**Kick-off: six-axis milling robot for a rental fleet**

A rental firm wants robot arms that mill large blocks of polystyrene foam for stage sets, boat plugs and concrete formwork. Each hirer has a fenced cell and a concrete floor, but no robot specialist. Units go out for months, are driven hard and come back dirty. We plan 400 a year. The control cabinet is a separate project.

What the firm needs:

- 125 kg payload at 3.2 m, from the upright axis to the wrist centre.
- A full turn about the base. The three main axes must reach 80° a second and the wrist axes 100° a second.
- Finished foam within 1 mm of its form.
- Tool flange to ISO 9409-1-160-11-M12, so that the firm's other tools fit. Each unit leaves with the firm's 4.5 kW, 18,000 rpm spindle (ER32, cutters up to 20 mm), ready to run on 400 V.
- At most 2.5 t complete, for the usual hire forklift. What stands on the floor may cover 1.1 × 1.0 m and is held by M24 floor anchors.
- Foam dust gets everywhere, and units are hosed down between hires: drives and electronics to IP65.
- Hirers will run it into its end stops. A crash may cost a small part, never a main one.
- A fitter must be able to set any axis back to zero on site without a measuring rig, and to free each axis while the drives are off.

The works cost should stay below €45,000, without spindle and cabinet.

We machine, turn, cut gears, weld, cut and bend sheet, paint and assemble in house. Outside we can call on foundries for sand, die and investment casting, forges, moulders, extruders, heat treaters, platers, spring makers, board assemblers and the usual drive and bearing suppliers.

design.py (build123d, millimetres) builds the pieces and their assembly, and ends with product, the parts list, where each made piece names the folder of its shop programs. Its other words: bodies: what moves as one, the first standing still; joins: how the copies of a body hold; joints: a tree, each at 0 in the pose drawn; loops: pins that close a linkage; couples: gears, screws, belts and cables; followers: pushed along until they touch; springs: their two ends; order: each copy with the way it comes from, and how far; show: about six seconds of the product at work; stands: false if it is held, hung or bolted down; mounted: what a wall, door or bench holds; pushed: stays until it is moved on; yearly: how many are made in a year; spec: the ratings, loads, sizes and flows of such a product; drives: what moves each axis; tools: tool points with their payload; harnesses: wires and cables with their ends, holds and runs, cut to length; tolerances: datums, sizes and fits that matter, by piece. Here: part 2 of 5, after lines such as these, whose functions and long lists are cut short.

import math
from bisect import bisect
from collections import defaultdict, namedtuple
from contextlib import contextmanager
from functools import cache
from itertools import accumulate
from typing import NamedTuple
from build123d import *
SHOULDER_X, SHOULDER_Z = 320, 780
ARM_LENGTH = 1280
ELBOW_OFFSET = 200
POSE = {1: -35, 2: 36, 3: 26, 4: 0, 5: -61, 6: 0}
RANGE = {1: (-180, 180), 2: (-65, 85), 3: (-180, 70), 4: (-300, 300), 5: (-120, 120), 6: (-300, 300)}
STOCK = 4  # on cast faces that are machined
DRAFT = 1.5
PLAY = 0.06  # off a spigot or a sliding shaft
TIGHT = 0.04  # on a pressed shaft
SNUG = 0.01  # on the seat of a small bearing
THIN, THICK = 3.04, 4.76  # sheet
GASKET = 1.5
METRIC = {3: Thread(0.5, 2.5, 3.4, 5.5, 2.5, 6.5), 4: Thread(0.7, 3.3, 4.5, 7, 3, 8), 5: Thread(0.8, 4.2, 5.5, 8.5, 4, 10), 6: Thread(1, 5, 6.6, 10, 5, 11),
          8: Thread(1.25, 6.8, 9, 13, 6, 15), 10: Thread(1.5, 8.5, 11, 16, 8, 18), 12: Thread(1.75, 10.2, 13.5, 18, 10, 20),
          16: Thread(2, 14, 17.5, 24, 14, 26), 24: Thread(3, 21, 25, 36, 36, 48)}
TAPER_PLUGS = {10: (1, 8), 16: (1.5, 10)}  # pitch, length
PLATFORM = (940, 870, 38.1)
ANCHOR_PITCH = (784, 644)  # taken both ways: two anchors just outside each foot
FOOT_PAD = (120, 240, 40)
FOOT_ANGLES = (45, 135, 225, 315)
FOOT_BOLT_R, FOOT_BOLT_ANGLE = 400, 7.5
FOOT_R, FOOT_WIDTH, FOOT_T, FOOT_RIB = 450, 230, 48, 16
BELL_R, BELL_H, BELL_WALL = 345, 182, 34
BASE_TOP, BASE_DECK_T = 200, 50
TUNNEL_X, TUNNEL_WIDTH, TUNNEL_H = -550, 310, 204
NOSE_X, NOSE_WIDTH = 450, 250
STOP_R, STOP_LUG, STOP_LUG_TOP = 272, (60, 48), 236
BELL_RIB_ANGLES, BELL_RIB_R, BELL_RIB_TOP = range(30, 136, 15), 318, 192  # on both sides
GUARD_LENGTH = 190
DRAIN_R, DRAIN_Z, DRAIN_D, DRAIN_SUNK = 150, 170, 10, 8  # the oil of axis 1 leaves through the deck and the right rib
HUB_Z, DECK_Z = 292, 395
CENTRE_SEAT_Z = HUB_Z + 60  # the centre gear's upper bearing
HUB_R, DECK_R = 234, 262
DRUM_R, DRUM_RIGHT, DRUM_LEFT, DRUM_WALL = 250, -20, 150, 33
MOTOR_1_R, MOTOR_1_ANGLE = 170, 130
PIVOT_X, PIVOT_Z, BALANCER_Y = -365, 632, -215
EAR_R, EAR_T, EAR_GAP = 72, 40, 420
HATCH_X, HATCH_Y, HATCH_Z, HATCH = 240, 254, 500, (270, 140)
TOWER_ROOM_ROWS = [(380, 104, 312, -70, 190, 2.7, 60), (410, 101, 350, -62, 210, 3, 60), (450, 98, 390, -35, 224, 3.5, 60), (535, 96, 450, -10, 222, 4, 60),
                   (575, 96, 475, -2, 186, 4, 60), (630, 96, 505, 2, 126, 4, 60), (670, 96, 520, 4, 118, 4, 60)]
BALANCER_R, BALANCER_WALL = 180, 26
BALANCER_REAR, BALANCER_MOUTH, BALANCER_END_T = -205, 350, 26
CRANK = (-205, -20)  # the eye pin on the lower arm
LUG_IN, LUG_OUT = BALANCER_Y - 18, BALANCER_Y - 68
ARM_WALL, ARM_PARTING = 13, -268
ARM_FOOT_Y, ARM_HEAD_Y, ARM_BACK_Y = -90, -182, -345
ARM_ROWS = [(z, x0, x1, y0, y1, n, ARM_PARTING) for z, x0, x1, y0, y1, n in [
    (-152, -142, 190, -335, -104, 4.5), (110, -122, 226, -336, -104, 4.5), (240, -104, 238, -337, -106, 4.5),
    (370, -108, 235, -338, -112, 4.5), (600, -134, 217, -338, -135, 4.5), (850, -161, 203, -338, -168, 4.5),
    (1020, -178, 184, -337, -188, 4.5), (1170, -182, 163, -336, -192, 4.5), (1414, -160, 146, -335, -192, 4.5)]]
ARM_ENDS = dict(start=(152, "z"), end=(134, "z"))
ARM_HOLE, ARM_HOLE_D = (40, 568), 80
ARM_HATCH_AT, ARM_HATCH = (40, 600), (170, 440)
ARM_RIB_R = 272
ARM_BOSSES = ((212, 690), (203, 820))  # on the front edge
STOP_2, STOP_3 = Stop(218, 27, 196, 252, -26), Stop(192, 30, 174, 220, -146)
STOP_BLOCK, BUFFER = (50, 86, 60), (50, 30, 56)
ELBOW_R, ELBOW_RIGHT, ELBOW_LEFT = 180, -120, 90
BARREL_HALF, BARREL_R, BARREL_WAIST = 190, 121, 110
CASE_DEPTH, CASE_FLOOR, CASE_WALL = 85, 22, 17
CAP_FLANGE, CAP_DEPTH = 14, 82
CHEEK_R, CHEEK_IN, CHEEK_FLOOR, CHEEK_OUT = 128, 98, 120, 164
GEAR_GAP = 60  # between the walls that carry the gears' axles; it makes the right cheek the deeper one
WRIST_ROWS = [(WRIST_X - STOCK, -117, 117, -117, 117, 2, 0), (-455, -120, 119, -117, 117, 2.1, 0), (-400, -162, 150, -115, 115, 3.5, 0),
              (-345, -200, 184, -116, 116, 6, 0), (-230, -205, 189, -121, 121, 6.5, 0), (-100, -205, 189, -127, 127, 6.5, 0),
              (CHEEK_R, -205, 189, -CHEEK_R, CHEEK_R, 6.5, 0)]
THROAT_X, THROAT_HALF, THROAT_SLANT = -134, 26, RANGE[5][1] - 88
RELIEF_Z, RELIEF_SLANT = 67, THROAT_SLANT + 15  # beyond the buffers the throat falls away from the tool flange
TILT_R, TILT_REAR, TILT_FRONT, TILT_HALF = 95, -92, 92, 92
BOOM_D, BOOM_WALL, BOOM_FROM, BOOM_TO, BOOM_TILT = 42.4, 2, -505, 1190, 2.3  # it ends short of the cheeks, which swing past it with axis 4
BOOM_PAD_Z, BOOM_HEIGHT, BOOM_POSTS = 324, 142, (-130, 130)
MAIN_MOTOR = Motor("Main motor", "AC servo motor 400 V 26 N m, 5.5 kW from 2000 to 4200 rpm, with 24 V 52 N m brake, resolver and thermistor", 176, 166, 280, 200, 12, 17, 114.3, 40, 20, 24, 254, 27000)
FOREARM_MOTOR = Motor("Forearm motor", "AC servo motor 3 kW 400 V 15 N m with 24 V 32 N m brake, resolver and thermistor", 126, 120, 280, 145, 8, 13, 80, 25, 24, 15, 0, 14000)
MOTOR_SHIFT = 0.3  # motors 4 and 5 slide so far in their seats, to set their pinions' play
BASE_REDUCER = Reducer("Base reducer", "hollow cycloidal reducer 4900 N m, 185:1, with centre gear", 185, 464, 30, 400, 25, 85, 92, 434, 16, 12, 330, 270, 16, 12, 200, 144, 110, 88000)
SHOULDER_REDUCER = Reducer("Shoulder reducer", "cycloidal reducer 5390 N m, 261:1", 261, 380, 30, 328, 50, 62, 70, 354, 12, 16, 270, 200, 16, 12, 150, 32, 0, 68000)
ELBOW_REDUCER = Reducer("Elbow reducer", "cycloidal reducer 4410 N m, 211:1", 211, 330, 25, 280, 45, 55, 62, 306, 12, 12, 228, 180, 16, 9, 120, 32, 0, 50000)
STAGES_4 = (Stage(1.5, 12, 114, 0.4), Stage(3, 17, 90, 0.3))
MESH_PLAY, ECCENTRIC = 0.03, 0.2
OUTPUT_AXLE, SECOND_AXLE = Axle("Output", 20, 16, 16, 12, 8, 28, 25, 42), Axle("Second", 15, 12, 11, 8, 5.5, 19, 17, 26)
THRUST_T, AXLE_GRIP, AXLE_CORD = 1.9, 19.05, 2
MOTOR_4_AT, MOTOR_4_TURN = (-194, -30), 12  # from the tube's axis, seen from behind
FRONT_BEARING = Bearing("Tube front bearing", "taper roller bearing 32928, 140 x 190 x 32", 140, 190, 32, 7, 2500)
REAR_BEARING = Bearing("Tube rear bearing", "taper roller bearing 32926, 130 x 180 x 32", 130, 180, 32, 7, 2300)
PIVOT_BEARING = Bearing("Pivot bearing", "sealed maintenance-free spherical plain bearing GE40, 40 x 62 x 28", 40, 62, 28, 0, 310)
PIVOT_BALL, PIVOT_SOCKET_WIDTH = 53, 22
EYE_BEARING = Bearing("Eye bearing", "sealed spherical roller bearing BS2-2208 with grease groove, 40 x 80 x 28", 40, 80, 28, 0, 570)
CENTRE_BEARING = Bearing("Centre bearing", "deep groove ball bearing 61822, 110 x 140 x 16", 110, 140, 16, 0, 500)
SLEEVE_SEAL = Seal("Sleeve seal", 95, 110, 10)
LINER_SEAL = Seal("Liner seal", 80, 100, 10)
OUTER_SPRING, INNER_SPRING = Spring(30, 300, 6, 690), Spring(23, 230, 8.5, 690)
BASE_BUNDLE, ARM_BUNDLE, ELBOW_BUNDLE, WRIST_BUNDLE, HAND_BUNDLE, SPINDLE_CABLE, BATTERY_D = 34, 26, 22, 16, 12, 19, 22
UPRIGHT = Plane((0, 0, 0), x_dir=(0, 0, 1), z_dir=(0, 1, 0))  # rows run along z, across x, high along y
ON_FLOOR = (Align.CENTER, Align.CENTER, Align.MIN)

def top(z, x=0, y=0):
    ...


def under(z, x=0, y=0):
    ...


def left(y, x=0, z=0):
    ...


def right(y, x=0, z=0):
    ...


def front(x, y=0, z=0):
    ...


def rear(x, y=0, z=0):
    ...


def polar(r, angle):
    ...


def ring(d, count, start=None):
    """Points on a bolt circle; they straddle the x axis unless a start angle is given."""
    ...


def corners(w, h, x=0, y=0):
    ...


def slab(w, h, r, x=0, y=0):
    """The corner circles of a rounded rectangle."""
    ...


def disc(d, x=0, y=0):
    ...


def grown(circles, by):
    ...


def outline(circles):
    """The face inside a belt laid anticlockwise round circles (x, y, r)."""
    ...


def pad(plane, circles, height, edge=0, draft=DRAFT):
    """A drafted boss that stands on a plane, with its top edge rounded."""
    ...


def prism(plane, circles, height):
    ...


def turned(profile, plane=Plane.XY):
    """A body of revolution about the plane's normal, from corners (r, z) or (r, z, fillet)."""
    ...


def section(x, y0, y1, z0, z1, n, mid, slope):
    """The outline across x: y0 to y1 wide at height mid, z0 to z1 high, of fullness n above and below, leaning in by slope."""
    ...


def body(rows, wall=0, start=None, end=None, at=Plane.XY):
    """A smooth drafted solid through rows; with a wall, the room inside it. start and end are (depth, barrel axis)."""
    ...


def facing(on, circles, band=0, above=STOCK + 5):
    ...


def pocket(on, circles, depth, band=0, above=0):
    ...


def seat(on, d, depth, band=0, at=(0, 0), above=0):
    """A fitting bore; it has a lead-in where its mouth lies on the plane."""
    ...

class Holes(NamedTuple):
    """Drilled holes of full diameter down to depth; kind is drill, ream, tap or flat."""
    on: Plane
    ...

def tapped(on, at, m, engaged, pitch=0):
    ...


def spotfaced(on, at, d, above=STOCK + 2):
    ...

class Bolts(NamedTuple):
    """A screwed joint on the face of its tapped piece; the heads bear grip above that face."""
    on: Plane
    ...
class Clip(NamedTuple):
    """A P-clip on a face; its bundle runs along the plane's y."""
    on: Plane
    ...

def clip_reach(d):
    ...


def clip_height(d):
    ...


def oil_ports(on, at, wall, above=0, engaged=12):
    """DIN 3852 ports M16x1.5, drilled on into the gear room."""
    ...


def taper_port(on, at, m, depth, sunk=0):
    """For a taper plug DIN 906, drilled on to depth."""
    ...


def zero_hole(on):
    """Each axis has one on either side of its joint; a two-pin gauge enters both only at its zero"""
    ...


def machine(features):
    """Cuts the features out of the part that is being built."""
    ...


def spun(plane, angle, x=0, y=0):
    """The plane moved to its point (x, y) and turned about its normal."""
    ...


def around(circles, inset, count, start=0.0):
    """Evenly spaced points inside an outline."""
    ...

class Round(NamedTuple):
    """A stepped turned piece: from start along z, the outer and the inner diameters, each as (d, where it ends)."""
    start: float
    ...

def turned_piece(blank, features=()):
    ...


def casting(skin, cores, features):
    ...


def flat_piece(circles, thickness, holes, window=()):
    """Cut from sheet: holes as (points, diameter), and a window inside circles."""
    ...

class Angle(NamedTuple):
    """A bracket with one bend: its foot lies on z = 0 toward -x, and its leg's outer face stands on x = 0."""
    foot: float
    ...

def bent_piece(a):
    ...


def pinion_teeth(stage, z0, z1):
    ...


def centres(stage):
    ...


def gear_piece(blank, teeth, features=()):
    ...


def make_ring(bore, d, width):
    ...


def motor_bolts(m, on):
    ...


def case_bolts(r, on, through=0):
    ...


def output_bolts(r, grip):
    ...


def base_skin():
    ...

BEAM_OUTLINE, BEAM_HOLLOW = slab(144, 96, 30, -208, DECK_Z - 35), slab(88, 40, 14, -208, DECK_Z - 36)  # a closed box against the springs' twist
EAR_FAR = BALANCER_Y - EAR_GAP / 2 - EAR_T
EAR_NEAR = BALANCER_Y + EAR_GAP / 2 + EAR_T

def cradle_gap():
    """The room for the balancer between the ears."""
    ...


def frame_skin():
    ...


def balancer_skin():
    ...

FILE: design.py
def stop_lug(stop, plane):
    """A wedge along the plane's x, whose flanks meet the buffers flat at the ends of the range."""
    corner, height = 8, stop.tip - plane.origin.Y
    along, across = polar(1, stop.beyond)
    near, far = [(x, (x * across - STOP_BLOCK[1] / 2 - BUFFER[1] - corner - 2) / along, corner) for x in (stop.inner + corner, stop.outer - corner)]
    wedge = [(x, -y, r) for x, y, r in (near, far)] + [far, near]
    return pad(plane, grown(wedge, height * math.tan(math.radians(DRAFT))), height, edge=4)


@cache
def arm_skin():
    inner = lambda z: left(ARM_PARTING + 40, 0, z)
    with BuildPart() as skin:
        add(body(ARM_ROWS, at=UPRIGHT, **ARM_ENDS))
        add(pad(inner(0), disc(272), ARM_FOOT_Y + STOCK - ARM_PARTING - 40, edge=3))
        add(pad(inner(ARM_LENGTH), disc(230), ARM_HEAD_Y + STOCK - ARM_PARTING - 40, edge=3))
        for circles in (disc(268), disc(268, 0, ARM_LENGTH), slab(ARM_HATCH[0] + 8, ARM_HATCH[1] + 8, 54, *ARM_HATCH_AT)):  # cover seats
            add(pad(right(ARM_PARTING - 8), circles, ARM_PARTING - 8 - ARM_BACK_Y + STOCK, edge=3))
        add([stop_lug(STOP_2, spun(inner(0), 90)), stop_lug(STOP_3, spun(inner(ARM_LENGTH), -90))])
        for x, z in ARM_BOSSES:
            add([pad(right(ARM_PARTING, x, z), slab(36, 44, 10), height, edge=4) for height in (14, -60)])
        for y in (LUG_IN - 2, LUG_OUT - STOCK):  # lug of the balancer
            add(pad(right(ARM_PARTING), [(*CRANK, 46), (-90, -50, 30), (-80, 70, 40)], ARM_PARTING - y, edge=4))
        add(pad(left(ARM_PARTING, *CRANK), disc(74), LUG_IN + STOCK - ARM_PARTING, edge=2))
        with BuildSketch(Plane.XY.rotated((0, -48, 0))) as rib:  # curved rib beside the shoulder drum
            Polygon((ARM_RIB_R - 18, -200), (ARM_RIB_R + 18, -200), (ARM_RIB_R + 11, -72), (ARM_RIB_R - 11, -72), align=None)
            fillet(rib.vertices().group_by(Axis.Y)[-1], 7)
        revolve(axis=Axis((0, 0, 0), (0, -1, 0)), revolution_arc=46)
    return skin.part


ELBOW_OUTLINE = [(0, 0, ELBOW_R + 3), (184, -13, 32), (150, 196, 38), (-95, 170, 70)]
BOOM_PLANE = Plane(Pos(0, 0, BOOM_PAD_Z) * Rot(0, BOOM_TILT, 0))


@cache
def elbow_skin():
    end = BARREL_HALF + STOCK
    with BuildPart() as skin:
        add(turned([(0, -end - 3), (BARREL_R, -end), (BARREL_R, 60 - end, 30), (BARREL_WAIST, 100 - end, 60), (BARREL_WAIST, end - 100, 60),
                    (BARREL_R, end - 60, 30), (BARREL_R, end), (0, end + 3)], front(0, 0, ELBOW_OFFSET)))
        add(pad(right(0), ELBOW_OUTLINE, STOCK - ELBOW_RIGHT, edge=4))
        add(pad(right(0), ELBOW_OUTLINE, -68, edge=22, draft=6))
        add(pad(left(40), disc(284), ELBOW_LEFT + STOCK - 40, edge=5, draft=8))
        for x in BOOM_POSTS:
            for way in (1, -1):
                add(pad(right(0), slab(100, 70, 8, x, BOOM_PAD_Z - 28 - x * math.tan(math.radians(BOOM_TILT))), way * 46, edge=5))
    return skin.part


def idler_place():
    """The middle shaft of axis 4 lies above the line from the tube to the motor."""
    near, far, span = centres(STAGES_4[1]), centres(STAGES_4[0]), math.hypot(*MOTOR_4_AT)
    return polar(near, math.degrees(math.atan2(*MOTOR_4_AT[::-1]) - math.acos((near ** 2 + span ** 2 - far ** 2) / (2 * near * span))))


def axle_spot(x, y):
    """The ends of an eccentric axle lie beside its gear's centre, across the mesh."""
    return x, y - ECCENTRIC


IDLER_AT = idler_place()
CASE_OUTLINE = [(0, 10, 168), (*IDLER_AT, 109), (*MOTOR_4_AT, 90)]


@cache
def gear_case_skin():
    return pad(top(CASE_DEPTH + STOCK), CASE_OUTLINE, -CASE_DEPTH - 2 * STOCK, edge=12)


@cache
def gear_cap_skin():
    with BuildPart() as skin:
        add(pad(top(-STOCK), CASE_OUTLINE, CAP_FLANGE + STOCK + 2, edge=2))
        add(pad(top(0), grown(CASE_OUTLINE, -5), CAP_DEPTH + STOCK, edge=22, draft=22))
    return skin.part


def fork_gap(way):
    """Half of the room between the cheeks, above or below the parting."""
    reach = CHEEK_R + 10
    relief_x = THROAT_X - 1 - (RELIEF_Z - THROAT_HALF) * math.tan(math.radians(THROAT_SLANT))
    reach_x = relief_x - (reach - RELIEF_Z) * math.tan(math.radians(RELIEF_SLANT))
    with BuildPart() as gap:
        for z, x in ((0, THROAT_X), (THROAT_HALF, THROAT_X - 1), (RELIEF_Z, relief_x), (reach, reach_x)):
            with BuildSketch(top(way * z, x + 200)):
                RectangleRounded(400, 2 * CHEEK_IN + 2 * z * math.tan(math.radians(1)), 12)
        loft(ruled=True)
    return gap.part


@cache
def wrist_skin():
    with BuildPart() as skin:
        add(body(WRIST_ROWS, end=(CHEEK_R, "y")))
        near, far = CHEEK_OUT + STOCK, -CHEEK_FLOOR - GEAR_GAP - STOCK
        with BuildSketch(Plane.YZ):  # the flat sides lean in from the parting
            Polygon((near - 1, -150), (near + 2, 0), (near - 1, 150), (far + 1, 150), (far - 2, 0), (far + 1, -150), align=None)
        extrude(amount=500, both=True, mode=Mode.INTERSECT)
        add([fork_gap(1), fork_gap(-1)], mode=Mode.SUBTRACT)
    return skin.part


@cache
def tilt_skin():
    with BuildPart() as skin:
        add(turned([(0, TILT_REAR - 4), (62, TILT_REAR - 3, 6), (80, TILT_REAR + 22, 25), (82, 24, 40), (TILT_R, 60, 20), (TILT_R, TILT_FRONT + 3), (0, TILT_FRONT + 5)], front(0)))
        for side in (left(30), right(-30)):
            add(pad(side, disc(116), TILT_HALF + 3 - 30, edge=2))
    return skin.part


# ================================================================ platform and base
FOOT_HOLES = [polar(FOOT_BOLT_R, angle + way * FOOT_BOLT_ANGLE) for angle in FOOT_ANGLES for way in (-1, 1)]
FOOT_DOWELS = [polar(FOOT_BOLT_R, angle) for angle in FOOT_ANGLES[1::2]]
PAD_HOLES = [(x - FOOT_BOLT_R, y) for x, y in (polar(FOOT_BOLT_R, way * FOOT_BOLT_ANGLE) for way in (-1, 1))]
# The pads are welded on blank; then all four are faced to one plane, and drilled through one jig.
FOOT_PAD_CUTS = [tapped(top(FOOT_PAD[2]), PAD_HOLES, 24, FOOT_PAD[2]), Holes(top(FOOT_PAD[2]), [(0, 0)], 20, FOOT_PAD[2] + 3, "ream")]

REDUCER_1 = under(HUB_Z)
BASE_BOLTS = output_bolts(BASE_REDUCER, BASE_DECK_T)
BOTTOM_R, BOTTOM_STRIP = BELL_R - 13, TUNNEL_WIDTH - 6
BOTTOM_BOLTS = Bolts(under(0), [polar(BOTTOM_R - 10, a) for a in (-125, -75, -25, 25, 75, 125)] + corners(0, BOTTOM_STRIP - 18, TUNNEL_X + 40)[:2], 6, 16, THICK)
BASE_CLIP = Clip(spun(top(0, -290), -90), BASE_BUNDLE, 8)  # within reach of the connector window
BASE_CLIP_THREAD = tapped(top(THICK), BASE_CLIP.hole(BOTTOM_BOLTS.on)[0], 6, THICK)
PANEL = rear(TUNNEL_X, 0, 98)
PANEL_SIZE, PANEL_WINDOW = (268, 164), slab(224, 112, 16)
PANEL_BOLTS = Bolts(PANEL, corners(PANEL_SIZE[0] - 20, PANEL_SIZE[1] - 20), 6, 16, THICK)
POWER_SOCKET, SIGNAL_SOCKET, SPINDLE_SOCKET, BULKHEADS = (0, -14), (78, -20), (-78, -20), [(-30, 34), (30, 34)]
POWER_BOLTS = Bolts(top(THICK), corners(103, 32, *POWER_SOCKET), 4, 10, 5)  # heavy-duty housing of size 16B, in a cut-out of 82 x 35
EARTH_STUD, EARTH_NUT_H = (-80, 32), 5.2  # its seat is scraped bare
GUARD_BOLTS = Bolts(top(BASE_TOP, TUNNEL_X), corners(0, 200, 35)[:2], 8, 16, THIN)
GUARD_WIDTH, GUARD_DROP, GUARD_LAP, GUARD_RADIUS = TUNNEL_WIDTH + 14, 160, 55, 4
GUARD_WINDOW = slab(70, 105, 8, 55 - GUARD_LENGTH, -82)
BASE_CUTS = [
    facing(under(0), disc(2 * BELL_R + 16), BELL_WALL + 16),
    *[facing(spun(under(0), angle), slab(190, FOOT_WIDTH + 16, 10, FOOT_R - 87)) for angle in FOOT_ANGLES],
    facing(under(0), slab(160, NOSE_WIDTH + 16, 10, NOSE_X - 72)),
    facing(under(0), slab(280, TUNNEL_WIDTH + 16, 10, TUNNEL_X + 124), 52),
    facing(top(BASE_TOP), disc(366), 92),
    seat(top(BASE_TOP), BASE_REDUCER.spigot, 8, 8),
    facing(GUARD_BOLTS.on, slab(90, TUNNEL_WIDTH + 10, 10, 20)),
    facing(PANEL, slab(TUNNEL_WIDTH + 16, TUNNEL_H + 20, 10)),
    pocket(PANEL, PANEL_WINDOW, 28),
    spotfaced(top(FOOT_T), FOOT_HOLES, METRIC[24].sink), Holes(top(FOOT_T), FOOT_HOLES, METRIC[24].clear, FOOT_T + 1),
    Holes(under(0), [(x, -y) for x, y in FOOT_DOWELS], 20, FOOT_T + 7, "ream"),
    BASE_BOLTS.sunk(6, under(BASE_TOP)), BASE_BOLTS.clear(under(BASE_TOP)),
    BOTTOM_BOLTS.tapped(), PANEL_BOLTS.tapped(), GUARD_BOLTS.tapped()]
BASE_DRAIN = taper_port(right(-BELL_RIB_R - DRAIN_SUNK, 0, DRAIN_Z), [(0, 0)], 16, BELL_RIB_R - DRAIN_R + DRAIN_SUNK, DRAIN_SUNK)
BASE_HOLES = [BASE_DRAIN, Holes(top(BASE_TOP), [(0, -DRAIN_R)], DRAIN_D, BASE_TOP - DRAIN_Z), zero_hole(rear(-STOP_R - STOP_LUG[0] / 2 + 1, 0, STOP_LUG_TOP - 12))]
ANCHOR_HOLES = Holes(top(PLATFORM[2]), corners(*ANCHOR_PITCH) + corners(*ANCHOR_PITCH[::-1]), METRIC[24].clear, PLATFORM[2] + 1)


def make_platform():
    return flat_piece(slab(*PLATFORM[:2], 40), PLATFORM[2], [(ANCHOR_HOLES.at, ANCHOR_HOLES.d)])


def make_foot_pad():
    with BuildPart() as block:
        Box(*FOOT_PAD, align=ON_FLOOR)
        machine(FOOT_PAD_CUTS)
    return block.part


@cache
def base_room():
    """The bell, its cable tunnel and its nose are open below"""
    ceiling, r = BASE_TOP - BASE_DECK_T - STOCK, BASE_REDUCER.spigot / 2 - STOCK
    with BuildPart() as room:
        add(turned([(0, -10), (BELL_R - BELL_WALL, -10), (BELL_R - BELL_WALL - 6, ceiling, 20), (r, ceiling, 6), (r - 2, BASE_TOP + 10), (0, BASE_TOP + 10)]))
        add(pad(top(-10), slab(304, TUNNEL_WIDTH - 56, 12, TUNNEL_X + 174), 176, edge=6))
        add(pad(top(-10), slab(216, NOSE_WIDTH - 54, 58, NOSE_X - 135), 180, edge=18, draft=8))
    return room.part


def make_base():
    return casting(base_skin(), [base_room()], BASE_CUTS + BASE_HOLES)


def make_bottom_plate():
    with BuildPart() as plate:
        with BuildSketch():
            Circle(BOTTOM_R)
            add([outline(slab(-TUNNEL_X - 4, BOTTOM_STRIP, 16, TUNNEL_X / 2)), outline(slab(250, NOSE_WIDTH - 20, 75, NOSE_X - 135))])
            with Locations(BOTTOM_BOLTS.at):
                Circle(METRIC[6].clear / 2, mode=Mode.SUBTRACT)
        extrude(amount=THICK)
        machine([BASE_CLIP_THREAD])
    return plate.part


PANEL_CUTS = [POWER_BOLTS.tapped(), tapped(top(THICK), [SIGNAL_SOCKET, SPINDLE_SOCKET], 25, THICK, 1.5), tapped(top(THICK), BULKHEADS, 16, THICK, 1.5)]


def make_connector_plate():
    with BuildPart() as plate:
        add(flat_piece(slab(*PANEL_SIZE, 10), THICK, [(PANEL_BOLTS.at + [EARTH_STUD], METRIC[6].clear)], slab(82, 35, 2, *POWER_SOCKET)))
        machine(PANEL_CUTS)
    return plate.part


def make_connector_guard():
    half = GUARD_WIDTH / 2
    with BuildPart() as guard:
        with BuildSketch(front(-GUARD_LENGTH)) as hood:
            Polygon((half, -GUARD_DROP), (half, THIN), (-half, THIN), (-half, -GUARD_DROP), (THIN - half, -GUARD_DROP), (THIN - half, 0),
                    (half - THIN, 0), (half - THIN, -GUARD_DROP), align=None)
            fillet(hood.vertices().group_by(Axis.Y)[-2], GUARD_RADIUS)
            fillet(hood.vertices().group_by(Axis.Y)[-1], GUARD_RADIUS + THIN)
        extrude(amount=GUARD_LENGTH + GUARD_LAP)
        add(prism(right(half + 1), GUARD_WINDOW, GUARD_WIDTH + 2), mode=Mode.SUBTRACT)
        machine([GUARD_BOLTS.clear()])
    return guard.part


def make_power_socket():
    with BuildPart() as socket:
        add(prism(top(0), slab(113, 43, 5), POWER_BOLTS.grip))
        add(prism(top(-18), slab(80, 34, 3), 46))
        add(prism(top(12), slab(74, 28, 2), 16), mode=Mode.SUBTRACT)
        machine([POWER_BOLTS.clear(top(0, -POWER_SOCKET[0], -POWER_SOCKET[1]))])
    return socket.part


def make_round_socket():
    return turned_piece(Round(-14, [(25, 0), (31, 5), (23, 24)], [(0, 12), (19, 24)]))


def make_bulkhead():
    return turned_piece(Round(-14, [(16, 0), (22, 7), (17, 24)], [(4, 24)]))


# ================================================================ frame
REDUCER_2 = right(DRUM_RIGHT, SHOULDER_X, SHOULDER_Z)
MOTOR_1 = spun(top(DECK_Z, *polar(MOTOR_1_R, MOTOR_1_ANGLE)), MOTOR_1_ANGLE - 90)
MOTOR_2 = left(DRUM_LEFT, SHOULDER_X, SHOULDER_Z)
GEAR_ROOM_Z, SLEEVE_SEAT = HUB_Z + 65, 100
CENTRE_SEAT, SLEEVE_COLLAR_Z = under(CENTRE_SEAT_Z), CENTRE_SEAT_Z + CENTRE_BEARING.width + 4
STOPS_2 = [Plane(REDUCER_2.location * Rot(0, 0, 90 - end - math.copysign(STOP_2.beyond, end)) * Pos(STOP_2.r, 0)) for end in RANGE[2]]
STOP_BOLTS, STOP_DOWEL = Bolts(Plane.XY, corners(0, 50)[:2], 16, 60, 40), 20
STOP_BLOCK_CUTS = [STOP_BOLTS.sunk(STOP_BLOCK[2] - STOP_BOLTS.grip), STOP_BOLTS.clear(), Holes(top(STOP_BLOCK[2]), [(0, 0)], STOP_DOWEL, STOP_BLOCK[2] + 2, "ream")]
HATCH_BOLTS = Bolts(left(HATCH_Y, HATCH_X, HATCH_Z), corners(HATCH[0] - 36, HATCH[1] - 24) + corners(0, HATCH[1] - 18)[:2], 6, 16, THIN + GASKET)
CABLE_WAY, CABLE_WAY_D = front(85, 110, 490), 60
HATCH_WINDOW = slab(HATCH[0] - 40, HATCH[1] - 38, 22)
EARS = (left(EAR_NEAR, PIVOT_X, PIVOT_Z), right(EAR_FAR, PIVOT_X, PIVOT_Z))
TRUNNION_D, TRUNNION_FLANGE = 48, 10
TRUNNION_BOLTS = [Bolts(ear, ring(78, 4), 8, 25, TRUNNION_FLANGE) for ear in EARS]
# The stop pin of axis 1 holds the drive's peak torque; in a crash it bends before its pivot or the lug gives, and is replaced.
STOP_PIN_D, STOP_PIVOT_D, STOP_PIVOT_Z, STOP_PIN_END, STOP_SWING = 36, 16, 326, 214, 28
STOP_SLOT = slab(STOP_PIN_D + 2, 82, 17, STOP_R)
STOP_PIVOT = front(STOP_R + 43, 0, STOP_PIVOT_Z)
AXIS_BRACKET = Angle(85, 72, 76, [(-62, -22), (-62, 22)], 8, [(clip_reach(BASE_BUNDLE), 54)])
AXIS_BRACKET_ON = spun(top(DECK_Z, *polar(clip_height(BASE_BUNDLE), 225)), 45)
DECK_CLIP = Clip(spun(top(DECK_Z, 125, -190), 200), ARM_BUNDLE)
DRUM_CLIP = Clip(spun(MOTOR_2, 40, 81, 103), SPINDLE_CABLE)
FRAME_PORTS = [(top(DECK_Z), [(-20, -150)]), (MOTOR_2, [(-10, 122), (10, -122)])]
HOSE_STAY = Angle(232, 84, 84, [(-218, y) for _, y in ring(78, 4)[1:3]], 8, [(0, 32), (0, 66)], 12)
HOSE_STAY_ON = spun(EARS[0].offset(TRUNNION_FLANGE), 90, 0, 218 + ring(78, 4)[0][1])


def stop_seats(planes):
    return [cut for plane in planes for cut in (STOP_BOLTS._replace(on=plane).tapped(), Holes(plane, [(0, 0)], STOP_DOWEL, STOP_DOWEL + 1, "ream"))]


FRAME_CUTS = [
    facing(REDUCER_1, disc(2 * HUB_R + 16), 52),
    facing(REDUCER_1, disc(140, STOP_R - 18)),
    seat(REDUCER_1, BASE_REDUCER.pilot, BASE_REDUCER.rear + 2, 8),
    facing(CENTRE_SEAT, disc(176), 26, STOCK + 1), seat(CENTRE_SEAT, CENTRE_BEARING.d, CENTRE_BEARING.width, 26),
    pocket(CENTRE_SEAT.offset(-CENTRE_BEARING.width), disc(130), 4, 21), seat(under(SLEEVE_COLLAR_Z), SLEEVE_SEAT, 33, 7),
    facing(REDUCER_2, disc(2 * DRUM_R + 16), 104, 26),
    seat(REDUCER_2, SHOULDER_REDUCER.pilot, SHOULDER_REDUCER.rear + 2, 8),
    facing(MOTOR_2, disc(318), 109, 18), seat(MOTOR_2, MAIN_MOTOR.pilot, DRUM_WALL + 3, 8),
    facing(MOTOR_1, slab(MAIN_MOTOR.flange + 6, MAIN_MOTOR.flange + 6, 26), above=16), seat(MOTOR_1, MAIN_MOTOR.pilot, 40),
    facing(HATCH_BOLTS.on, slab(HATCH[0] + 26, HATCH[1] + 26, 40), 42),
    *[cut for ear in EARS for cut in (facing(ear, disc(2 * EAR_R + 16)), seat(ear, TRUNNION_D, EAR_T + 2))],
    case_bolts(BASE_REDUCER, REDUCER_1).tapped(), case_bolts(SHOULDER_REDUCER, REDUCER_2).tapped(),
    motor_bolts(MAIN_MOTOR, MOTOR_1).tapped(), motor_bolts(MAIN_MOTOR, MOTOR_2).tapped(),
    *stop_seats(STOPS_2), HATCH_BOLTS.tapped(), *[bolts.tapped() for bolts in TRUNNION_BOLTS],
    Holes(STOP_PIVOT.offset(2), [(0, 0)], STOP_PIVOT_D, 84, "ream"),
    facing(AXIS_BRACKET_ON, slab(96, 88, 9, -44)), AXIS_BRACKET.bolts(AXIS_BRACKET_ON, 20).tapped(),
    *DECK_CLIP.features(9), DRUM_CLIP.bolt.tapped(),
    *oil_ports(*FRAME_PORTS[0], 42, 9), *oil_ports(*FRAME_PORTS[1], DRUM_WALL + 5)]
FRAME_HOLES = [zero_hole(rear(-HUB_R, 0, HUB_Z + 8)), zero_hole(top(SHOULDER_Z + DRUM_R, SHOULDER_X))]

@cache
def frame_cores():
    """The hollow tower, the gear rooms of axes 1 and 2, the hollow of the cradle's beam and the stop pin's slot, each with its prints"""
    r1, r2, pilot, sleeve, ball = (d / 2 - STOCK for d in (BASE_REDUCER.pilot, SHOULDER_REDUCER.pilot, MAIN_MOTOR.pilot, SLEEVE_SEAT, CENTRE_BEARING.d))
    wall = DRUM_LEFT - DRUM_RIGHT - DRUM_WALL
    with BuildPart() as tower:
        add(Solid.make_loft([UPRIGHT * section(*row[:5], (row[5], row[5]), row[6], 0) for row in TOWER_ROOM_ROWS], ruled=True))
        add(prism(REDUCER_2.offset(60), disc(SHOULDER_REDUCER.flange + 10), -320), mode=Mode.SUBTRACT)
        add(pad(HATCH_BOLTS.on.offset(-110), grown(HATCH_WINDOW, 3), 170))
    axis_1 = turned([(0, HUB_Z - 80), (r1, HUB_Z - 74), (r1, HUB_Z + 40), (HUB_R - 5, HUB_Z + 43), (HUB_R + 2, HUB_Z + 50), (HUB_R + 2, GEAR_ROOM_Z + 3),
                     (HUB_R - 3, GEAR_ROOM_Z + 8), (r1, GEAR_ROOM_Z + 8), (r1 - 16, GEAR_ROOM_Z), (ball + 20, GEAR_ROOM_Z), (ball + 16, CENTRE_SEAT_Z - STOCK), (ball, CENTRE_SEAT_Z - STOCK),
                     (ball, SLEEVE_COLLAR_Z - 2 * STOCK), (sleeve, SLEEVE_COLLAR_Z - 2 * STOCK), (sleeve, DECK_Z + 60), (0, DECK_Z + 62)])
    with BuildPart() as axis_2:
        with BuildSketch(Plane.XZ.rotated((0, 0, -24))) as chamber:  # the drum's rim is hollow above the tower
            Polygon((r2 - 30, -39), (DRUM_R - 27, -39), (DRUM_R - 30, 26 - wall), (r2 + 20, 4 - wall), (r2 - 30, 2 - wall), align=None)
            fillet(chamber.vertices().sort_by(Axis.X)[2:], 12)
        revolve(axis=Axis.Z, revolution_arc=228)
        add(turned([(0, 70), (r2 - 2, 70), (r2, 0), (r2 - 2, -wall, 20), (pilot, -wall), (pilot - 2, -wall - 80), (0, -wall - 80)]))
    with BuildPart() as beam:
        add([prism(right(EAR_FAR), BEAM_HOLLOW, EAR_FAR + 110), pad(right(EAR_FAR), BEAM_HOLLOW, 140)])
        add(prism(top(HUB_Z), disc(2 * DECK_R + 4), 120), mode=Mode.SUBTRACT)
    return tower.part, axis_1, REDUCER_2.location * axis_2.part, beam.part, pad(top(HUB_Z - 50), STOP_SLOT, 118, edge=6, draft=0)


def cable_way():
    """From the deck to the boards in the tower"""
    return prism(CABLE_WAY.offset(-20), disc(CABLE_WAY_D), 50)


def make_frame():
    return casting(frame_skin(), [cradle_gap(), cable_way(), *frame_cores()], FRAME_CUTS + FRAME_HOLES)


CABLE_SLEEVE = Round(BASE_TOP - 8, [(SLEEVE_SEAL.bore, SLEEVE_COLLAR_Z - 3), (106, SLEEVE_COLLAR_Z), (SLEEVE_SEAT + 2 * TIGHT, DECK_Z - 1)], [(86, DECK_Z - 1)])
STOP_PIN = Round(STOP_PIN_END - STOP_PIVOT_Z, [(STOP_PIN_D, 20)])
STOP_PIN_CUTS = [Holes(front(STOP_PIN_D / 2), [(0, 0)], STOP_PIVOT_D + 0.272, STOP_PIN_D + 1)]  # a 41/64 inch drill
BOSS_Y = EAR_GAP / 2 - 2
TRUNNION_PIN = Round(-EAR_T - 2 - PIVOT_BEARING.width, [(PIVOT_BEARING.bore + TIGHT / 2, -EAR_T - 2), (45, -EAR_T), (TRUNNION_D - PLAY, 0), (100, TRUNNION_FLANGE)])


def make_cable_sleeve():
    return turned_piece(CABLE_SLEEVE)


def make_stop_pin():
    return turned_piece(STOP_PIN, STOP_PIN_CUTS)


def make_stop_pivot():
    return turned_piece(Round(0, [(STOP_PIVOT_D + TIGHT / 2, 80)], [(0, 64), (8, 80)]))


def make_trunnion_pin():
    return turned_piece(TRUNNION_PIN, [TRUNNION_BOLTS[0].clear()])


def make_stop_block():
    with BuildPart() as block:
        Box(*STOP_BLOCK, align=ON_FLOOR)
        machine(STOP_BLOCK_CUTS)
    return block.part


def make_buffer():
    return flat_piece(slab(*BUFFER[:2], 3), BUFFER[2], [])


def make_axis_bracket():
    return bent_piece(AXIS_BRACKET)


def make_hose_stay():
    return bent_piece(HOSE_STAY)


COUPLING_MOUTH = Plane(Pos(0, 0, 34) * Rot(0, 68, 0) * Pos(0, 0, 50))


def make_coupling():
    """A quick coupling on a threaded foot, with the hose at its upper end."""
    with BuildPart() as coupling:
        add(Round(-21, [(12, 0), (20, 30)]).solid())
        add(COUPLING_MOUTH.location * Round(-112, [(22, -100), (28, -68), (24, -24), (27, -14), (18, 0)], [(4, 0)]).solid())
    return coupling.part


# ---------------------------------------------------------------- boards behind the frame's cover
Board = namedtuple("Board", "width height x")
RESOLVER_BOARD, BRAKE_BOARD = Board(108, 84, 50), Board(62, 84, -39)
BOARD_T, BOARD_CORNER, BOARD_INSET, STANDOFF = 1.6, 3, 5, 10
BUTTON_PITCH, BUTTON_ROWS, ENABLE_BUTTON, BUTTON_WELL = 18, (20, -5), (-17, -26), 16
BUTTONS = [(k * BUTTON_PITCH, y) for y in BUTTON_ROWS for k in (-1, 0, 1)]
BATTERY_CLIP = Clip(under(0, -98, 0), BATTERY_D, 16, THIN)
BATTERY_LENGTH = 52
BUTTON_HOLES, BUTTON_D, SWITCH_HEIGHT = [(BRAKE_BOARD.x + x, -y) for x, y in (*BUTTONS, ENABLE_BUTTON)], 11, 5


def board_holes(b, x=0):
    return corners(b.width - 2 * BOARD_INSET, b.height - 2 * BOARD_INSET, x)


STANDOFFS = board_holes(RESOLVER_BOARD, RESOLVER_BOARD.x) + board_holes(BRAKE_BOARD, BRAKE_BOARD.x)


def make_board(b):
    return flat_piece(slab(b.width, b.height, BOARD_CORNER), BOARD_T, [(board_holes(b), 3.2)])


def make_resolver_board():
    return make_board(RESOLVER_BOARD)


def make_brake_board():
    return make_board(BRAKE_BOARD)


def make_board_cover():
    return flat_piece(slab(*HATCH, 30), THIN, [(HATCH_BOLTS.at, METRIC[6].clear), (STANDOFFS, METRIC[3].clear), (BUTTON_HOLES, BUTTON_D), BATTERY_CLIP.hole()])


def make_button_cap():
    """Shuts the hole over a brake switch, and presses it with its stem."""
    r, skin, tip = BUTTON_D / 2, THIN + 0.6, SWITCH_HEIGHT + 0.5 - STANDOFF
    with BuildPart() as cap:
        add(turned([(r - 1.5, -1), (r + 0.7, -1), (r + 0.7, 0), (r, 0), (r, THIN), (r + 2, THIN), (r + 2, skin + 1, 1), (0, skin + 1),
                    (0, tip), (2, tip), (2, skin), (r - 1.5, skin)]))
    return cap.part


def make_button_guard():
    """The caps lie sunk in its wells, so that only a finger presses them."""
    with BuildPart() as guard:
        add(flat_piece(slab(BRAKE_BOARD.width + 4, BRAKE_BOARD.height + 4, 6), THICK,
                       [(board_holes(BRAKE_BOARD), METRIC[3].clear), ([(ENABLE_BUTTON[0], -ENABLE_BUTTON[1])], BUTTON_WELL)]))
        with BuildSketch(), Locations([(0, -y) for y in BUTTON_ROWS]):
            SlotCenterToCenter(2 * BUTTON_PITCH, BUTTON_WELL)
        extrude(amount=THICK, mode=Mode.SUBTRACT)
    return guard.part


def make_entry_grommet():
    return turned_piece(Round(-9, [(CABLE_WAY_D + 1.6, 9)], [(22, 9)]))


def make_board_gasket():
    return flat_piece(slab(*HATCH, 30), GASKET, [(HATCH_BOLTS.at, METRIC[6].clear)], HATCH_WINDOW)


def make_standoff():
    flats = 5.5
    with BuildPart() as standoff:
        Cylinder(0.59 * flats, STANDOFF, align=ON_FLOOR)
        chamfer(standoff.edges().filter_by(GeomType.CIRCLE), 0.08 * flats)
        with BuildSketch():
            RegularPolygon(flats / 2, 6, major_radius=False, rotation=30)
        extrude(amount=STANDOFF, mode=Mode.INTERSECT)
        Cylinder(1.5, STANDOFF, align=ON_FLOOR, mode=Mode.SUBTRACT)
    return standoff.part


def make_battery():
    return turned_piece(Round(-BATTERY_LENGTH / 2, [(BATTERY_D + 0.4, BATTERY_LENGTH / 2)]))


# ================================================================ balancer
def eye_at(lean):
    """From the trunnions to the eye pin, in the frame."""
    return (Pos(SHOULDER_X - PIVOT_X, 0, SHOULDER_Z - PIVOT_Z) * Rot(0, lean, 0) * Pos(CRANK[0], 0, CRANK[1])).position


EYE_NEAREST = math.hypot(SHOULDER_X - PIVOT_X, SHOULDER_Z - PIVOT_Z) - math.hypot(*CRANK)
DRAWN_OUT = eye_at(POSE[2]).length - EYE_NEAREST
BALANCER_BORE, BALANCER_FLOOR = 2 * (BALANCER_R - BALANCER_WALL), BALANCER_REAR + 27
ROD_D, ROD_BORE, ROD_LENGTH, GUIDE_D, GUIDE_SEAT = 70, 50, 495, 40, 36
EYE_R, EYE_WIDTH, EYE_NECK = 56, EYE_BEARING.width, 110
PISTON_T, PISTON_SPIGOT, PISTON_HUB, ROD_THREAD, EYE_THREAD = 16, 40, 98, 64, 56  # both threads have a pitch of 2
PISTON_AT = -EYE_NECK - ROD_LENGTH + 34 - PISTON_HUB  # from the eye
SPRING_SEAT = 6  # the recess in the front wall that centres the outer spring
SPRING_FROM, SPRING_TO = eye_at(POSE[2]).length + PISTON_AT + PISTON_T, BALANCER_MOUTH + SPRING_SEAT
END_BOLTS = Bolts(front(BALANCER_MOUTH), ring(330, 12), 10, 35, 18)
BALANCER_BOSSES = (left(BOSS_Y), right(-BOSS_Y))
# With the arm upright, two M16x1.5 screws in place of these plugs push the piston forward: they hold the springs while the eye pin goes in or out.
JACK_PORTS = tapped(rear(BALANCER_REAR), ring(72, 2, 0), 16, BALANCER_FLOOR - BALANCER_REAR, TAPER_PLUGS[16][0])
PIVOT_SEAT = (PIVOT_BEARING.width + PIVOT_SOCKET_WIDTH) / 2 + 0.2  # the two bearings locate the housing sideways, within 0.4
LIFTING_THREAD = tapped(top(BALANCER_R + 36, -150), [(0, 0)], 12, 18)
BALANCER_CUTS = [
    facing(END_BOLTS.on, disc(2 * BALANCER_R + 16), 40), seat(END_BOLTS.on, BALANCER_BORE + 4, 8, 4), END_BOLTS.tapped(),
    facing(rear(BALANCER_REAR), disc(104)), seat(rear(BALANCER_REAR), GUIDE_SEAT, 33), JACK_PORTS,
    *[cut for boss in BALANCER_BOSSES for cut in (facing(boss, disc(140)), seat(boss, PIVOT_BEARING.d, PIVOT_SEAT), pocket(boss.offset(-PIVOT_SEAT), disc(52), 4))]]
FRONT_WALL = Round(-6, [(BALANCER_BORE + 4 - 4 * PLAY, 0), (348, END_BOLTS.grip), (300, BALANCER_END_T)],
                   [(OUTER_SPRING.d + 3, SPRING_SEAT), (80, BALANCER_END_T)])
GUIDE_RING = Round(-10, [(90, SPRING_SEAT), (80 + 2 * TIGHT, BALANCER_END_T)], [(ROD_D + 0.2, BALANCER_END_T)])
PISTON = Round(0, [(OUTER_SPRING.d + 2, PISTON_T), (INNER_SPRING.d - 2 * INNER_SPRING.wire - 4, PISTON_SPIGOT), (92, PISTON_HUB)],
               [(GUIDE_D + 4, PISTON_HUB - 42), (ROD_THREAD + 1, PISTON_HUB - 36), (ROD_THREAD, PISTON_HUB)])
PISTON_ROD = Round(0, [(ROD_THREAD, 29), (ROD_THREAD - 3, 34), (ROD_D, ROD_LENGTH)],
                   [(ROD_BORE, ROD_LENGTH - 46), (EYE_THREAD + 1, ROD_LENGTH - 40), (EYE_THREAD, ROD_LENGTH)])
GUIDE_TUBE = Round(-25, [(GUIDE_SEAT - PLAY, 0), (GUIDE_D, 400)], [(24, 400)])
EYE_FACET, EYE_FLAT = 24, 90
ROD_EYE = Round(-EYE_NECK - 38, [(EYE_THREAD, -EYE_NECK - 5), (EYE_THREAD - 3, -EYE_NECK), (ROD_D - 2, -EYE_R)])
EYE_PROFILE = ROD_EYE.side()[:-1] + [(EYE_R, -EYE_FACET), (EYE_R, EYE_FACET), (EYE_FACET, EYE_R)]
EYE_CUTS = [*[facing(side, slab(2 * EYE_R + 20, EYE_FLAT + EYE_R + 10, 9), above=EYE_R - EYE_WIDTH / 2)
              for side in (right(-EYE_WIDTH / 2, 0, (EYE_R + 10 - EYE_FLAT) / 2), left(EYE_WIDTH / 2, 0, (EYE_R + 10 - EYE_FLAT) / 2))],
            seat(right(-EYE_WIDTH / 2), EYE_BEARING.d, EYE_WIDTH + 1)]
GREASE_WAY = tapped(front(EYE_R), [(0, 0)], 6, 6)._replace(depth=EYE_R - EYE_BEARING.d / 2 + 1)
EYE_SHIM = BALANCER_Y - EYE_WIDTH / 2 - LUG_IN
EYE_PIN = Round(LUG_OUT - BALANCER_Y - EYE_WIDTH / 2 + 0.5, [(EYE_BEARING.bore + SNUG, 0), (56, 8)])
EYE_BOLT = Bolts(under(EYE_PIN.start), [(0, 0)], 12, 25, THICK + 0.5)


@cache
def balancer_core():
    r = BALANCER_BORE / 2
    return turned([(0, BALANCER_FLOOR), (r, BALANCER_FLOOR, 4), (r, BALANCER_MOUTH + 260), (0, BALANCER_MOUTH + 265)], front(0))


def make_balancer_housing():
    return casting(balancer_skin(), [balancer_core()], [*BALANCER_CUTS, LIFTING_THREAD])


def make_front_wall():
    return turned_piece(FRONT_WALL, [END_BOLTS.clear()])


def make_guide_ring():
    return turned_piece(GUIDE_RING)


def make_piston():
    return turned_piece(PISTON)


def make_piston_rod():
    return turned_piece(PISTON_ROD)


def make_guide_tube():
    return turned_piece(GUIDE_TUBE)


def make_spring(s):
    return make_ring(s.d - 2 * s.wire, s.d, SPRING_TO - SPRING_FROM)


def make_outer_spring():
    return make_spring(OUTER_SPRING)


def make_inner_spring():
    return make_spring(INNER_SPRING)


def make_rod_eye():
    with BuildPart() as eye:
        add(turned([(0, ROD_EYE.start), *EYE_PROFILE, (0, EYE_R)]))
        machine([*EYE_CUTS, GREASE_WAY])
    return eye.part


def make_eye_pin():
    return turned_piece(EYE_PIN, [EYE_BOLT.tapped()])


def make_eye_washer():
    return flat_piece(disc(46), THICK, [([(0, 0)], METRIC[12].clear)])


# ================================================================ lower arm
ARM_FLANGE_T, ARM_OPENING, ARM_COVER_D, GROMMET_D = 35, 228, 262, 110
ARM_FOOT, ARM_HEAD = right(ARM_FOOT_Y), right(ARM_HEAD_Y, 0, ARM_LENGTH)  # the reducers' output faces
ARM_JOINTS = ((ARM_FOOT, SHOULDER_REDUCER), (ARM_HEAD, ELBOW_REDUCER))
ARM_COVER_BOLTS = [Bolts(right(ARM_BACK_Y, 0, z), ring(244, 4), 6, 12, THIN) for z in (0, ARM_LENGTH)]
ARM_HATCH_BOLTS = Bolts(right(ARM_BACK_Y, *ARM_HATCH_AT), corners(ARM_HATCH[0] - 20, 330) + corners(ARM_HATCH[0] - 20, 0)[1:3], 6, 12, THIN)
ARM_CLIPS = [Clip(right(y, 30, z), ARM_BUNDLE) for y, z in ((-152, 460), (-184, 740))]
LUG_FACES = (left(LUG_IN, *CRANK), right(LUG_OUT, *CRANK))
ARM_CUTS = [
    *[cut for face, r in ARM_JOINTS for cut in (facing(face.reverse(), disc(r.carrier + 14), 76), seat(face.reverse(), r.spigot, 8, 8),
                                                output_bolts(r, ARM_FLANGE_T).sunk(30, face), output_bolts(r, ARM_FLANGE_T).clear(face))],
    *[cut for bolts in ARM_COVER_BOLTS for cut in (facing(bolts.on, disc(ARM_COVER_D + 14), 28), bolts.tapped())],
    facing(ARM_HATCH_BOLTS.on, slab(ARM_HATCH[0] + 20, ARM_HATCH[1] + 20, 58), 36), ARM_HATCH_BOLTS.tapped(),
    facing(LUG_FACES[0], disc(80)), facing(LUG_FACES[1], disc(70)), seat(LUG_FACES[1], EYE_BEARING.bore + 0.02, LUG_IN - LUG_OUT + 1),
    *[cut for clip in ARM_CLIPS for cut in clip.features()]]
ARM_HOLES = [zero_hole(top(STOP_2.outer, 0, STOP_2.tip - 14)), zero_hole(under(ARM_LENGTH - STOP_3.outer, 0, STOP_3.tip - 14)),
             *[tapped(front(x + 18, ARM_PARTING + 22, z), [(0, 0)], 8, 12) for x, z in ARM_BOSSES]]


@cache
def arm_core():
    """The hollow of the arm with its prints"""
    inside = ARM_BACK_Y + 50
    with BuildPart() as core:
        add(body(ARM_ROWS, ARM_WALL, at=UPRIGHT, **ARM_ENDS))
        for (face, r), lug in zip(ARM_JOINTS, (STOP_2.r, -STOP_3.r)):  # each flange runs on under its stop lug
            add(pad(face, disc(r.carrier + 44) + disc(140, 0, lug), ARM_FLANGE_T + 3, edge=10, draft=10), mode=Mode.SUBTRACT)
            add(pad(face.offset(ARM_FLANGE_T + 10), disc(r.spigot - 2 * STOCK), -100))
        for clip in ARM_CLIPS:
            add(pad(clip.on.offset(-32), disc(68, clip.d / 4 + 2), 35, edge=4, draft=15), mode=Mode.SUBTRACT)
        for z in (0, ARM_LENGTH):
            add(pad(right(inside + 25, 0, z), disc(ARM_OPENING + 4), 130))
        add(pad(right(inside, *ARM_HATCH_AT), slab(ARM_HATCH[0] - 38, ARM_HATCH[1] - 38, 32), 105))
        add(pad(left(ARM_PARTING, *ARM_HOLE), disc(ARM_HOLE_D + 7), 190))
    return core.part


def make_lower_arm():
    return casting(arm_skin(), [arm_core()], ARM_CUTS + ARM_HOLES)


def make_arm_cover():
    return flat_piece(disc(ARM_COVER_D), THIN, [(ARM_COVER_BOLTS[0].at, METRIC[6].clear)], disc(GROMMET_D))


def make_arm_hatch():
    return flat_piece(slab(*ARM_HATCH, 50), THIN, [(ARM_HATCH_BOLTS.at, METRIC[6].clear)])


def make_grommet():
    r = GROMMET_D / 2
    with BuildPart() as grommet:
        add(turned([(r - 5, -3, 2.5), (r + 5, -3), (r + 5, 0), (r, 0), (r, THIN), (r + 5, THIN), (r + 5, THIN + 3), (r - 5, THIN + 3, 2.5)]))
    return grommet.part


# ================================================================ elbow housing
REDUCER_3, MOTOR_3 = right(ELBOW_RIGHT), spun(left(ELBOW_LEFT), -90)
BARREL_FRONT, BARREL_REAR = front(BARREL_HALF, 0, ELBOW_OFFSET), rear(-BARREL_HALF, 0, ELBOW_OFFSET)
FRONT_SEAT, REAR_SEAT = 48, 40
CASE_BOLTS = Bolts(BARREL_REAR, ring(212, 8), 10, 30, 12)
CASE_DOWELS = ring(212, 2, 90)
STOPS_3 = [Plane(REDUCER_3.location * Rot(0, 0, end - 90 + math.copysign(STOP_3.beyond, end)) * Pos(STOP_3.r, 0)) for end in RANGE[3]]
CABLE_POST = Angle(70, 215, 80, [(-58, 20), (-40, -18)], 8, [(clip_reach(ARM_BUNDLE), 190)])
CABLE_POST_ON = spun(REDUCER_3, 0, 216, 180)
ELBOW_BRACKET = Angle(165, 120, 104, [(-148, -30), (-148, 30)], 8, [(0, 100)])
ELBOW_BRACKET_ON = spun(MOTOR_3, 0, 258, -30)
ELBOW_PORTS = (left(ELBOW_LEFT), [(-110, -20), (110, -20)])
POST_FOOT, POST_COLUMN, POST_WIDTH = (86, 14), 36, 76
POST_BOLTS = [Bolts(spun(BOOM_PLANE, 0, x), corners(62, 48), 8, 25, POST_FOOT[1]) for x in BOOM_POSTS]
ELBOW_CUTS = [
    facing(REDUCER_3, [(0, 0, ELBOW_R + 10), (184, -13, 40), (150, 196, 46), (-95, 170, 78)]), seat(REDUCER_3, ELBOW_REDUCER.pilot, ELBOW_REDUCER.rear + 2, 8),
    facing(MOTOR_3, disc(290), 96), seat(MOTOR_3, MAIN_MOTOR.pilot, 40, 8),
    facing(BARREL_FRONT, disc(2 * BARREL_R + 16), 52, 20), seat(BARREL_FRONT, FRONT_BEARING.d, FRONT_SEAT, 12),
    facing(BARREL_REAR, disc(2 * BARREL_R + 16), 52), seat(BARREL_REAR, REAR_BEARING.d, REAR_SEAT, 8),
    *[cut for bolts in POST_BOLTS for cut in (facing(bolts.on, slab(116, 108, 10), above=12), bolts.tapped())],
    case_bolts(ELBOW_REDUCER, REDUCER_3).tapped(), motor_bolts(MAIN_MOTOR, MOTOR_3).tapped(), *stop_seats(STOPS_3),
    CASE_BOLTS.tapped(), Holes(BARREL_REAR, CASE_DOWELS, 8, 13, "ream"),
    CABLE_POST.bolts(CABLE_POST_ON, 16).tapped(), ELBOW_BRACKET.bolts(ELBOW_BRACKET_ON, 16).tapped(), *oil_ports(*ELBOW_PORTS, 44)]
ELBOW_HOLES = [zero_hole(under(-ELBOW_R, 0, ELBOW_RIGHT + 12)), zero_hole(left(BARREL_R, BARREL_HALF - 12, ELBOW_OFFSET))]


@cache
def elbow_cores():
    """The rooms of the tube shaft and of reducer 3, with their prints"""
    end, r, pilot = BARREL_HALF + 70, ELBOW_REDUCER.pilot / 2 - STOCK, MAIN_MOTOR.pilot / 2 - STOCK
    barrel = turned([(0, -end - 2), (84, -end), (84, end), (0, end + 2)], front(0, 0, ELBOW_OFFSET))
    with BuildPart() as gears:
        add(turned([(0, 60), (r - 2, 60), (r, 0), (r - 1, -50), (127, -52), (126, -64, 3), (pilot, -66), (pilot, -215), (pilot - 2, -270), (0, -270)], REDUCER_3))
        add(pad(left(ELBOW_RIGHT + 56), [(0, -12, 150), (100, 36, 56), (-122, 36, 56)], 116, edge=12) & prism(top(-200), disc(600), 292))
    return barrel, gears.part


def make_elbow_housing():
    return casting(elbow_skin(), elbow_cores(), ELBOW_CUTS + ELBOW_HOLES)


def make_cable_post():
    return bent_piece(CABLE_POST)


def make_elbow_bracket():
    return bent_piece(ELBOW_BRACKET)


# ---------------------------------------------------------------- gears of axis 4; z runs back from the barrel's rear face
MOTOR_4 = spun(under(0, *MOTOR_4_AT), MOTOR_4_TURN)
CAP_BOLTS = Bolts(top(CASE_DEPTH), around(CASE_OUTLINE, 8.5, 10), 6, 25, CAP_FLANGE)
CAP_DOWELS = around(CASE_OUTLINE, 8.5, 2, 0.1)
LINER_BOLTS = Bolts(top(CAP_DEPTH), ring(98, 4), 6, 16, 6)
CASE_SLANT = 12.5  # of its flat underside
CASE_CLIP = Clip(Plane(Rot(0, 0, -CASE_SLANT) * right(-154, -80, 50).location), WRIST_BUNDLE, 8)
CASE_PORT = (left(IDLER_AT[1] + 105, IDLER_AT[0], 52), [(0, 0)])
CAP_PORT = (top(CAP_DEPTH), [(0, -84)])
IDLER_FLOOR = top(CASE_DEPTH - GEAR_GAP, *axle_spot(*IDLER_AT))
GEAR_CASE_CUTS = [
    facing(top(CASE_DEPTH), grown(CASE_OUTLINE, 8), 52), facing(IDLER_FLOOR, disc(60), above=STOCK), seat(IDLER_FLOOR, OUTPUT_AXLE.end, AXLE_GRIP + 1),
    facing(under(0), disc(2 * BARREL_R + 10), 48), facing(MOTOR_4, slab(FOREARM_MOTOR.flange + 8, FOREARM_MOTOR.flange + 8, 20)),
    seat(MOTOR_4, FOREARM_MOTOR.pilot + 2 * MOTOR_SHIFT, CASE_FLOOR + 2), spotfaced(IDLER_FLOOR.offset(-AXLE_GRIP).reverse(), [(0, 0)], 34, 11),
    CASE_BOLTS.sunk(12), CASE_BOLTS.clear(), Holes(under(0), CASE_DOWELS, 8, 13, "ream"), motor_bolts(FOREARM_MOTOR, MOTOR_4).tapped(),
    CAP_BOLTS.tapped(), Holes(top(CASE_DEPTH), CAP_DOWELS, 6, 12, "ream"), *CASE_CLIP.features(), *oil_ports(*CASE_PORT, 22, 14, 17)]
GEAR_CAP_CUTS = [
    facing(under(0), [(x, -y, r + 8) for x, y, r in CASE_OUTLINE[::-1]], 30), facing(under(0, *IDLER_AT), disc(64)),
    seat(under(0, *axle_spot(*IDLER_AT)), OUTPUT_AXLE.end, OUTPUT_AXLE.foot + 1),
    facing(top(CAP_DEPTH), grown(CASE_OUTLINE, -30)), seat(top(CAP_DEPTH), LINER_SEAL.bore + PLAY, 24),
    CAP_BOLTS.sunk(26), CAP_BOLTS.clear(), Holes(under(0), [(x, -y) for x, y in CAP_DOWELS], 6, 10, "ream"), LINER_BOLTS.tapped(), *oil_ports(*CAP_PORT, 22)]


@cache
def gear_case_room():
    big, idler, motor = grown(CASE_OUTLINE, -CASE_WALL)
    with BuildPart() as room:
        add(pad(top(CASE_DEPTH + STOCK), [big, idler, (*motor[:2], 52)], CASE_FLOOR - CASE_DEPTH - STOCK, edge=5))
        add(pad(top(CASE_FLOOR + 1), disc(172), -CASE_FLOOR - STOCK - 2, draft=3))
        add(pad(IDLER_FLOOR.offset(-5), disc(52), 8, draft=10), mode=Mode.SUBTRACT)
    return room.part


@cache
def gear_cap_room():
    with BuildPart() as room:
        add(pad(top(-STOCK), grown(CASE_OUTLINE, -CASE_WALL), CAP_DEPTH + STOCK - 20, edge=12, draft=22))
        add(pad(top(-STOCK - 1), disc(44, *IDLER_AT), CAP_DEPTH, draft=-6), mode=Mode.SUBTRACT)
    return room.part


def make_gear_case():
    return casting(gear_case_skin(), [gear_case_room()], GEAR_CASE_CUTS)


def make_gear_cap():
    return casting(gear_cap_skin(), [gear_cap_room()], GEAR_CAP_CUTS)


class Key(NamedTuple):
    """A parallel key DIN 6885 A on the +x side of a seat of diameter d, with its middle at z."""
    name: str
    d: float
    z: float
    length: float
    width: float
    height: float
    sunk: float

    @property
    def on(self):
        return spun(front(self.d / 2 - self.sunk, 0, self.z), 90)

    def pocket(self):
        return pocket(self.on.offset(self.sunk), slab(self.length + 0.2, self.width, self.width / 2 - 0.1), self.sunk, above=0.3)

    @property
    def reach(self):
        """From the axis to the floor of the wheel's keyway."""
        return self.d / 2 - self.sunk + self.height + 0.4


def make_key(key):
    return flat_piece(slab(key.length, key.width, key.width / 2 - 0.1), key.height, [])


def keyed_wheel(blank, teeth, key):
    with BuildPart() as wheel:
        add(gear_piece(blank, teeth))
        with Locations(top(key.z)):
            Box(key.reach, key.width, 200, align=(Align.MIN, Align.CENTER, Align.CENTER), mode=Mode.SUBTRACT)
    return wheel.part


def axle_blank(a):
    """From the wall of its foot: foot, raceway, head with an O-ring's groove, and thread. The nut draws the raceway's shoulder against the other wall."""
    head, groove, end = GEAR_GAP + AXLE_GRIP, GEAR_GAP + 13, a.end - SNUG
    return Round(-a.foot, [(end, THRUST_T), (a.d - PLAY / 2, GEAR_GAP - THRUST_T), (end, groove), (axle_neck(a), groove + 1.3 * AXLE_CORD), (end, head - 1),
                           (METRIC[a.thread].core - 0.6, head + 2), (a.thread, head + a.thread / 2 + 9)])


def axle_neck(a):
    return a.end - 1.5 * AXLE_CORD


def axle_flats(a):
    return [pocket(top(axle_blank(a).outer[-1][1]), slab(10, 20, 4, way * (a.flats / 2 + 5)), 5) for way in (1, -1)]


def make_axle(a):
    blank = axle_blank(a)
    foot, (race_d, race_end), *head = blank.outer
    with BuildPart() as axle:
        add(blank._replace(outer=head).solid())
        add(Pos(ECCENTRIC, 0) * Round(foot[1], [(race_d, race_end)]).solid())
        machine(axle_flats(a))
    return axle.part


def make_output_axle():
    return make_axle(OUTPUT_AXLE)


def make_second_axle():
    return make_axle(SECOND_AXLE)


def make_thrust_washer(a):
    return flat_piece(disc(a.washer), THRUST_T, [([(0, 0)], a.end + 0.2)])


def make_output_washer():
    return make_thrust_washer(OUTPUT_AXLE)


def make_second_washer():
    return make_thrust_washer(SECOND_AXLE)


def make_needle_cage(a):
    return make_ring(a.d, a.cage, a.cage_width)


# The hollow pinions run on needles. Their wheels are shrunk on, and that fit holds 1.8 times the peak torque; a small key backs it.
PINION_FROM, PINION_TO = 2, GEAR_GAP - 2


def raceways(a, closure=0):
    """The bore of a hollow pinion: a land keeps its two cages apart."""
    return [(a.cage, PINION_FROM + a.cage_width + 0.2), (a.d + 1, PINION_TO - a.cage_width - 0.2), (a.cage + closure, PINION_TO)]


# One output pinion serves axes 4 and 5.
OUTPUT_TEETH, OUTPUT_KEY = pinion_teeth(STAGES_4[1], PINION_FROM, 38), Key("Wheel key", 44, 48, 16, 8, 7, 4)
RACEWAY_CLOSURE = 0.03  # the raceway under the wheel is ground so much over, for the shrink fit closes it
OUTPUT_PINION = Round(PINION_FROM, [(OUTPUT_TEETH.tip, OUTPUT_TEETH.z1), (OUTPUT_KEY.d + 0.07, PINION_TO)], raceways(OUTPUT_AXLE, RACEWAY_CLOSURE))
WHEEL_SEAT, NUT_THREAD, NUT_D, NUT_WIDTH, NUT_Z = 125, 120, 155, 20, 68  # lock nut of size KM24
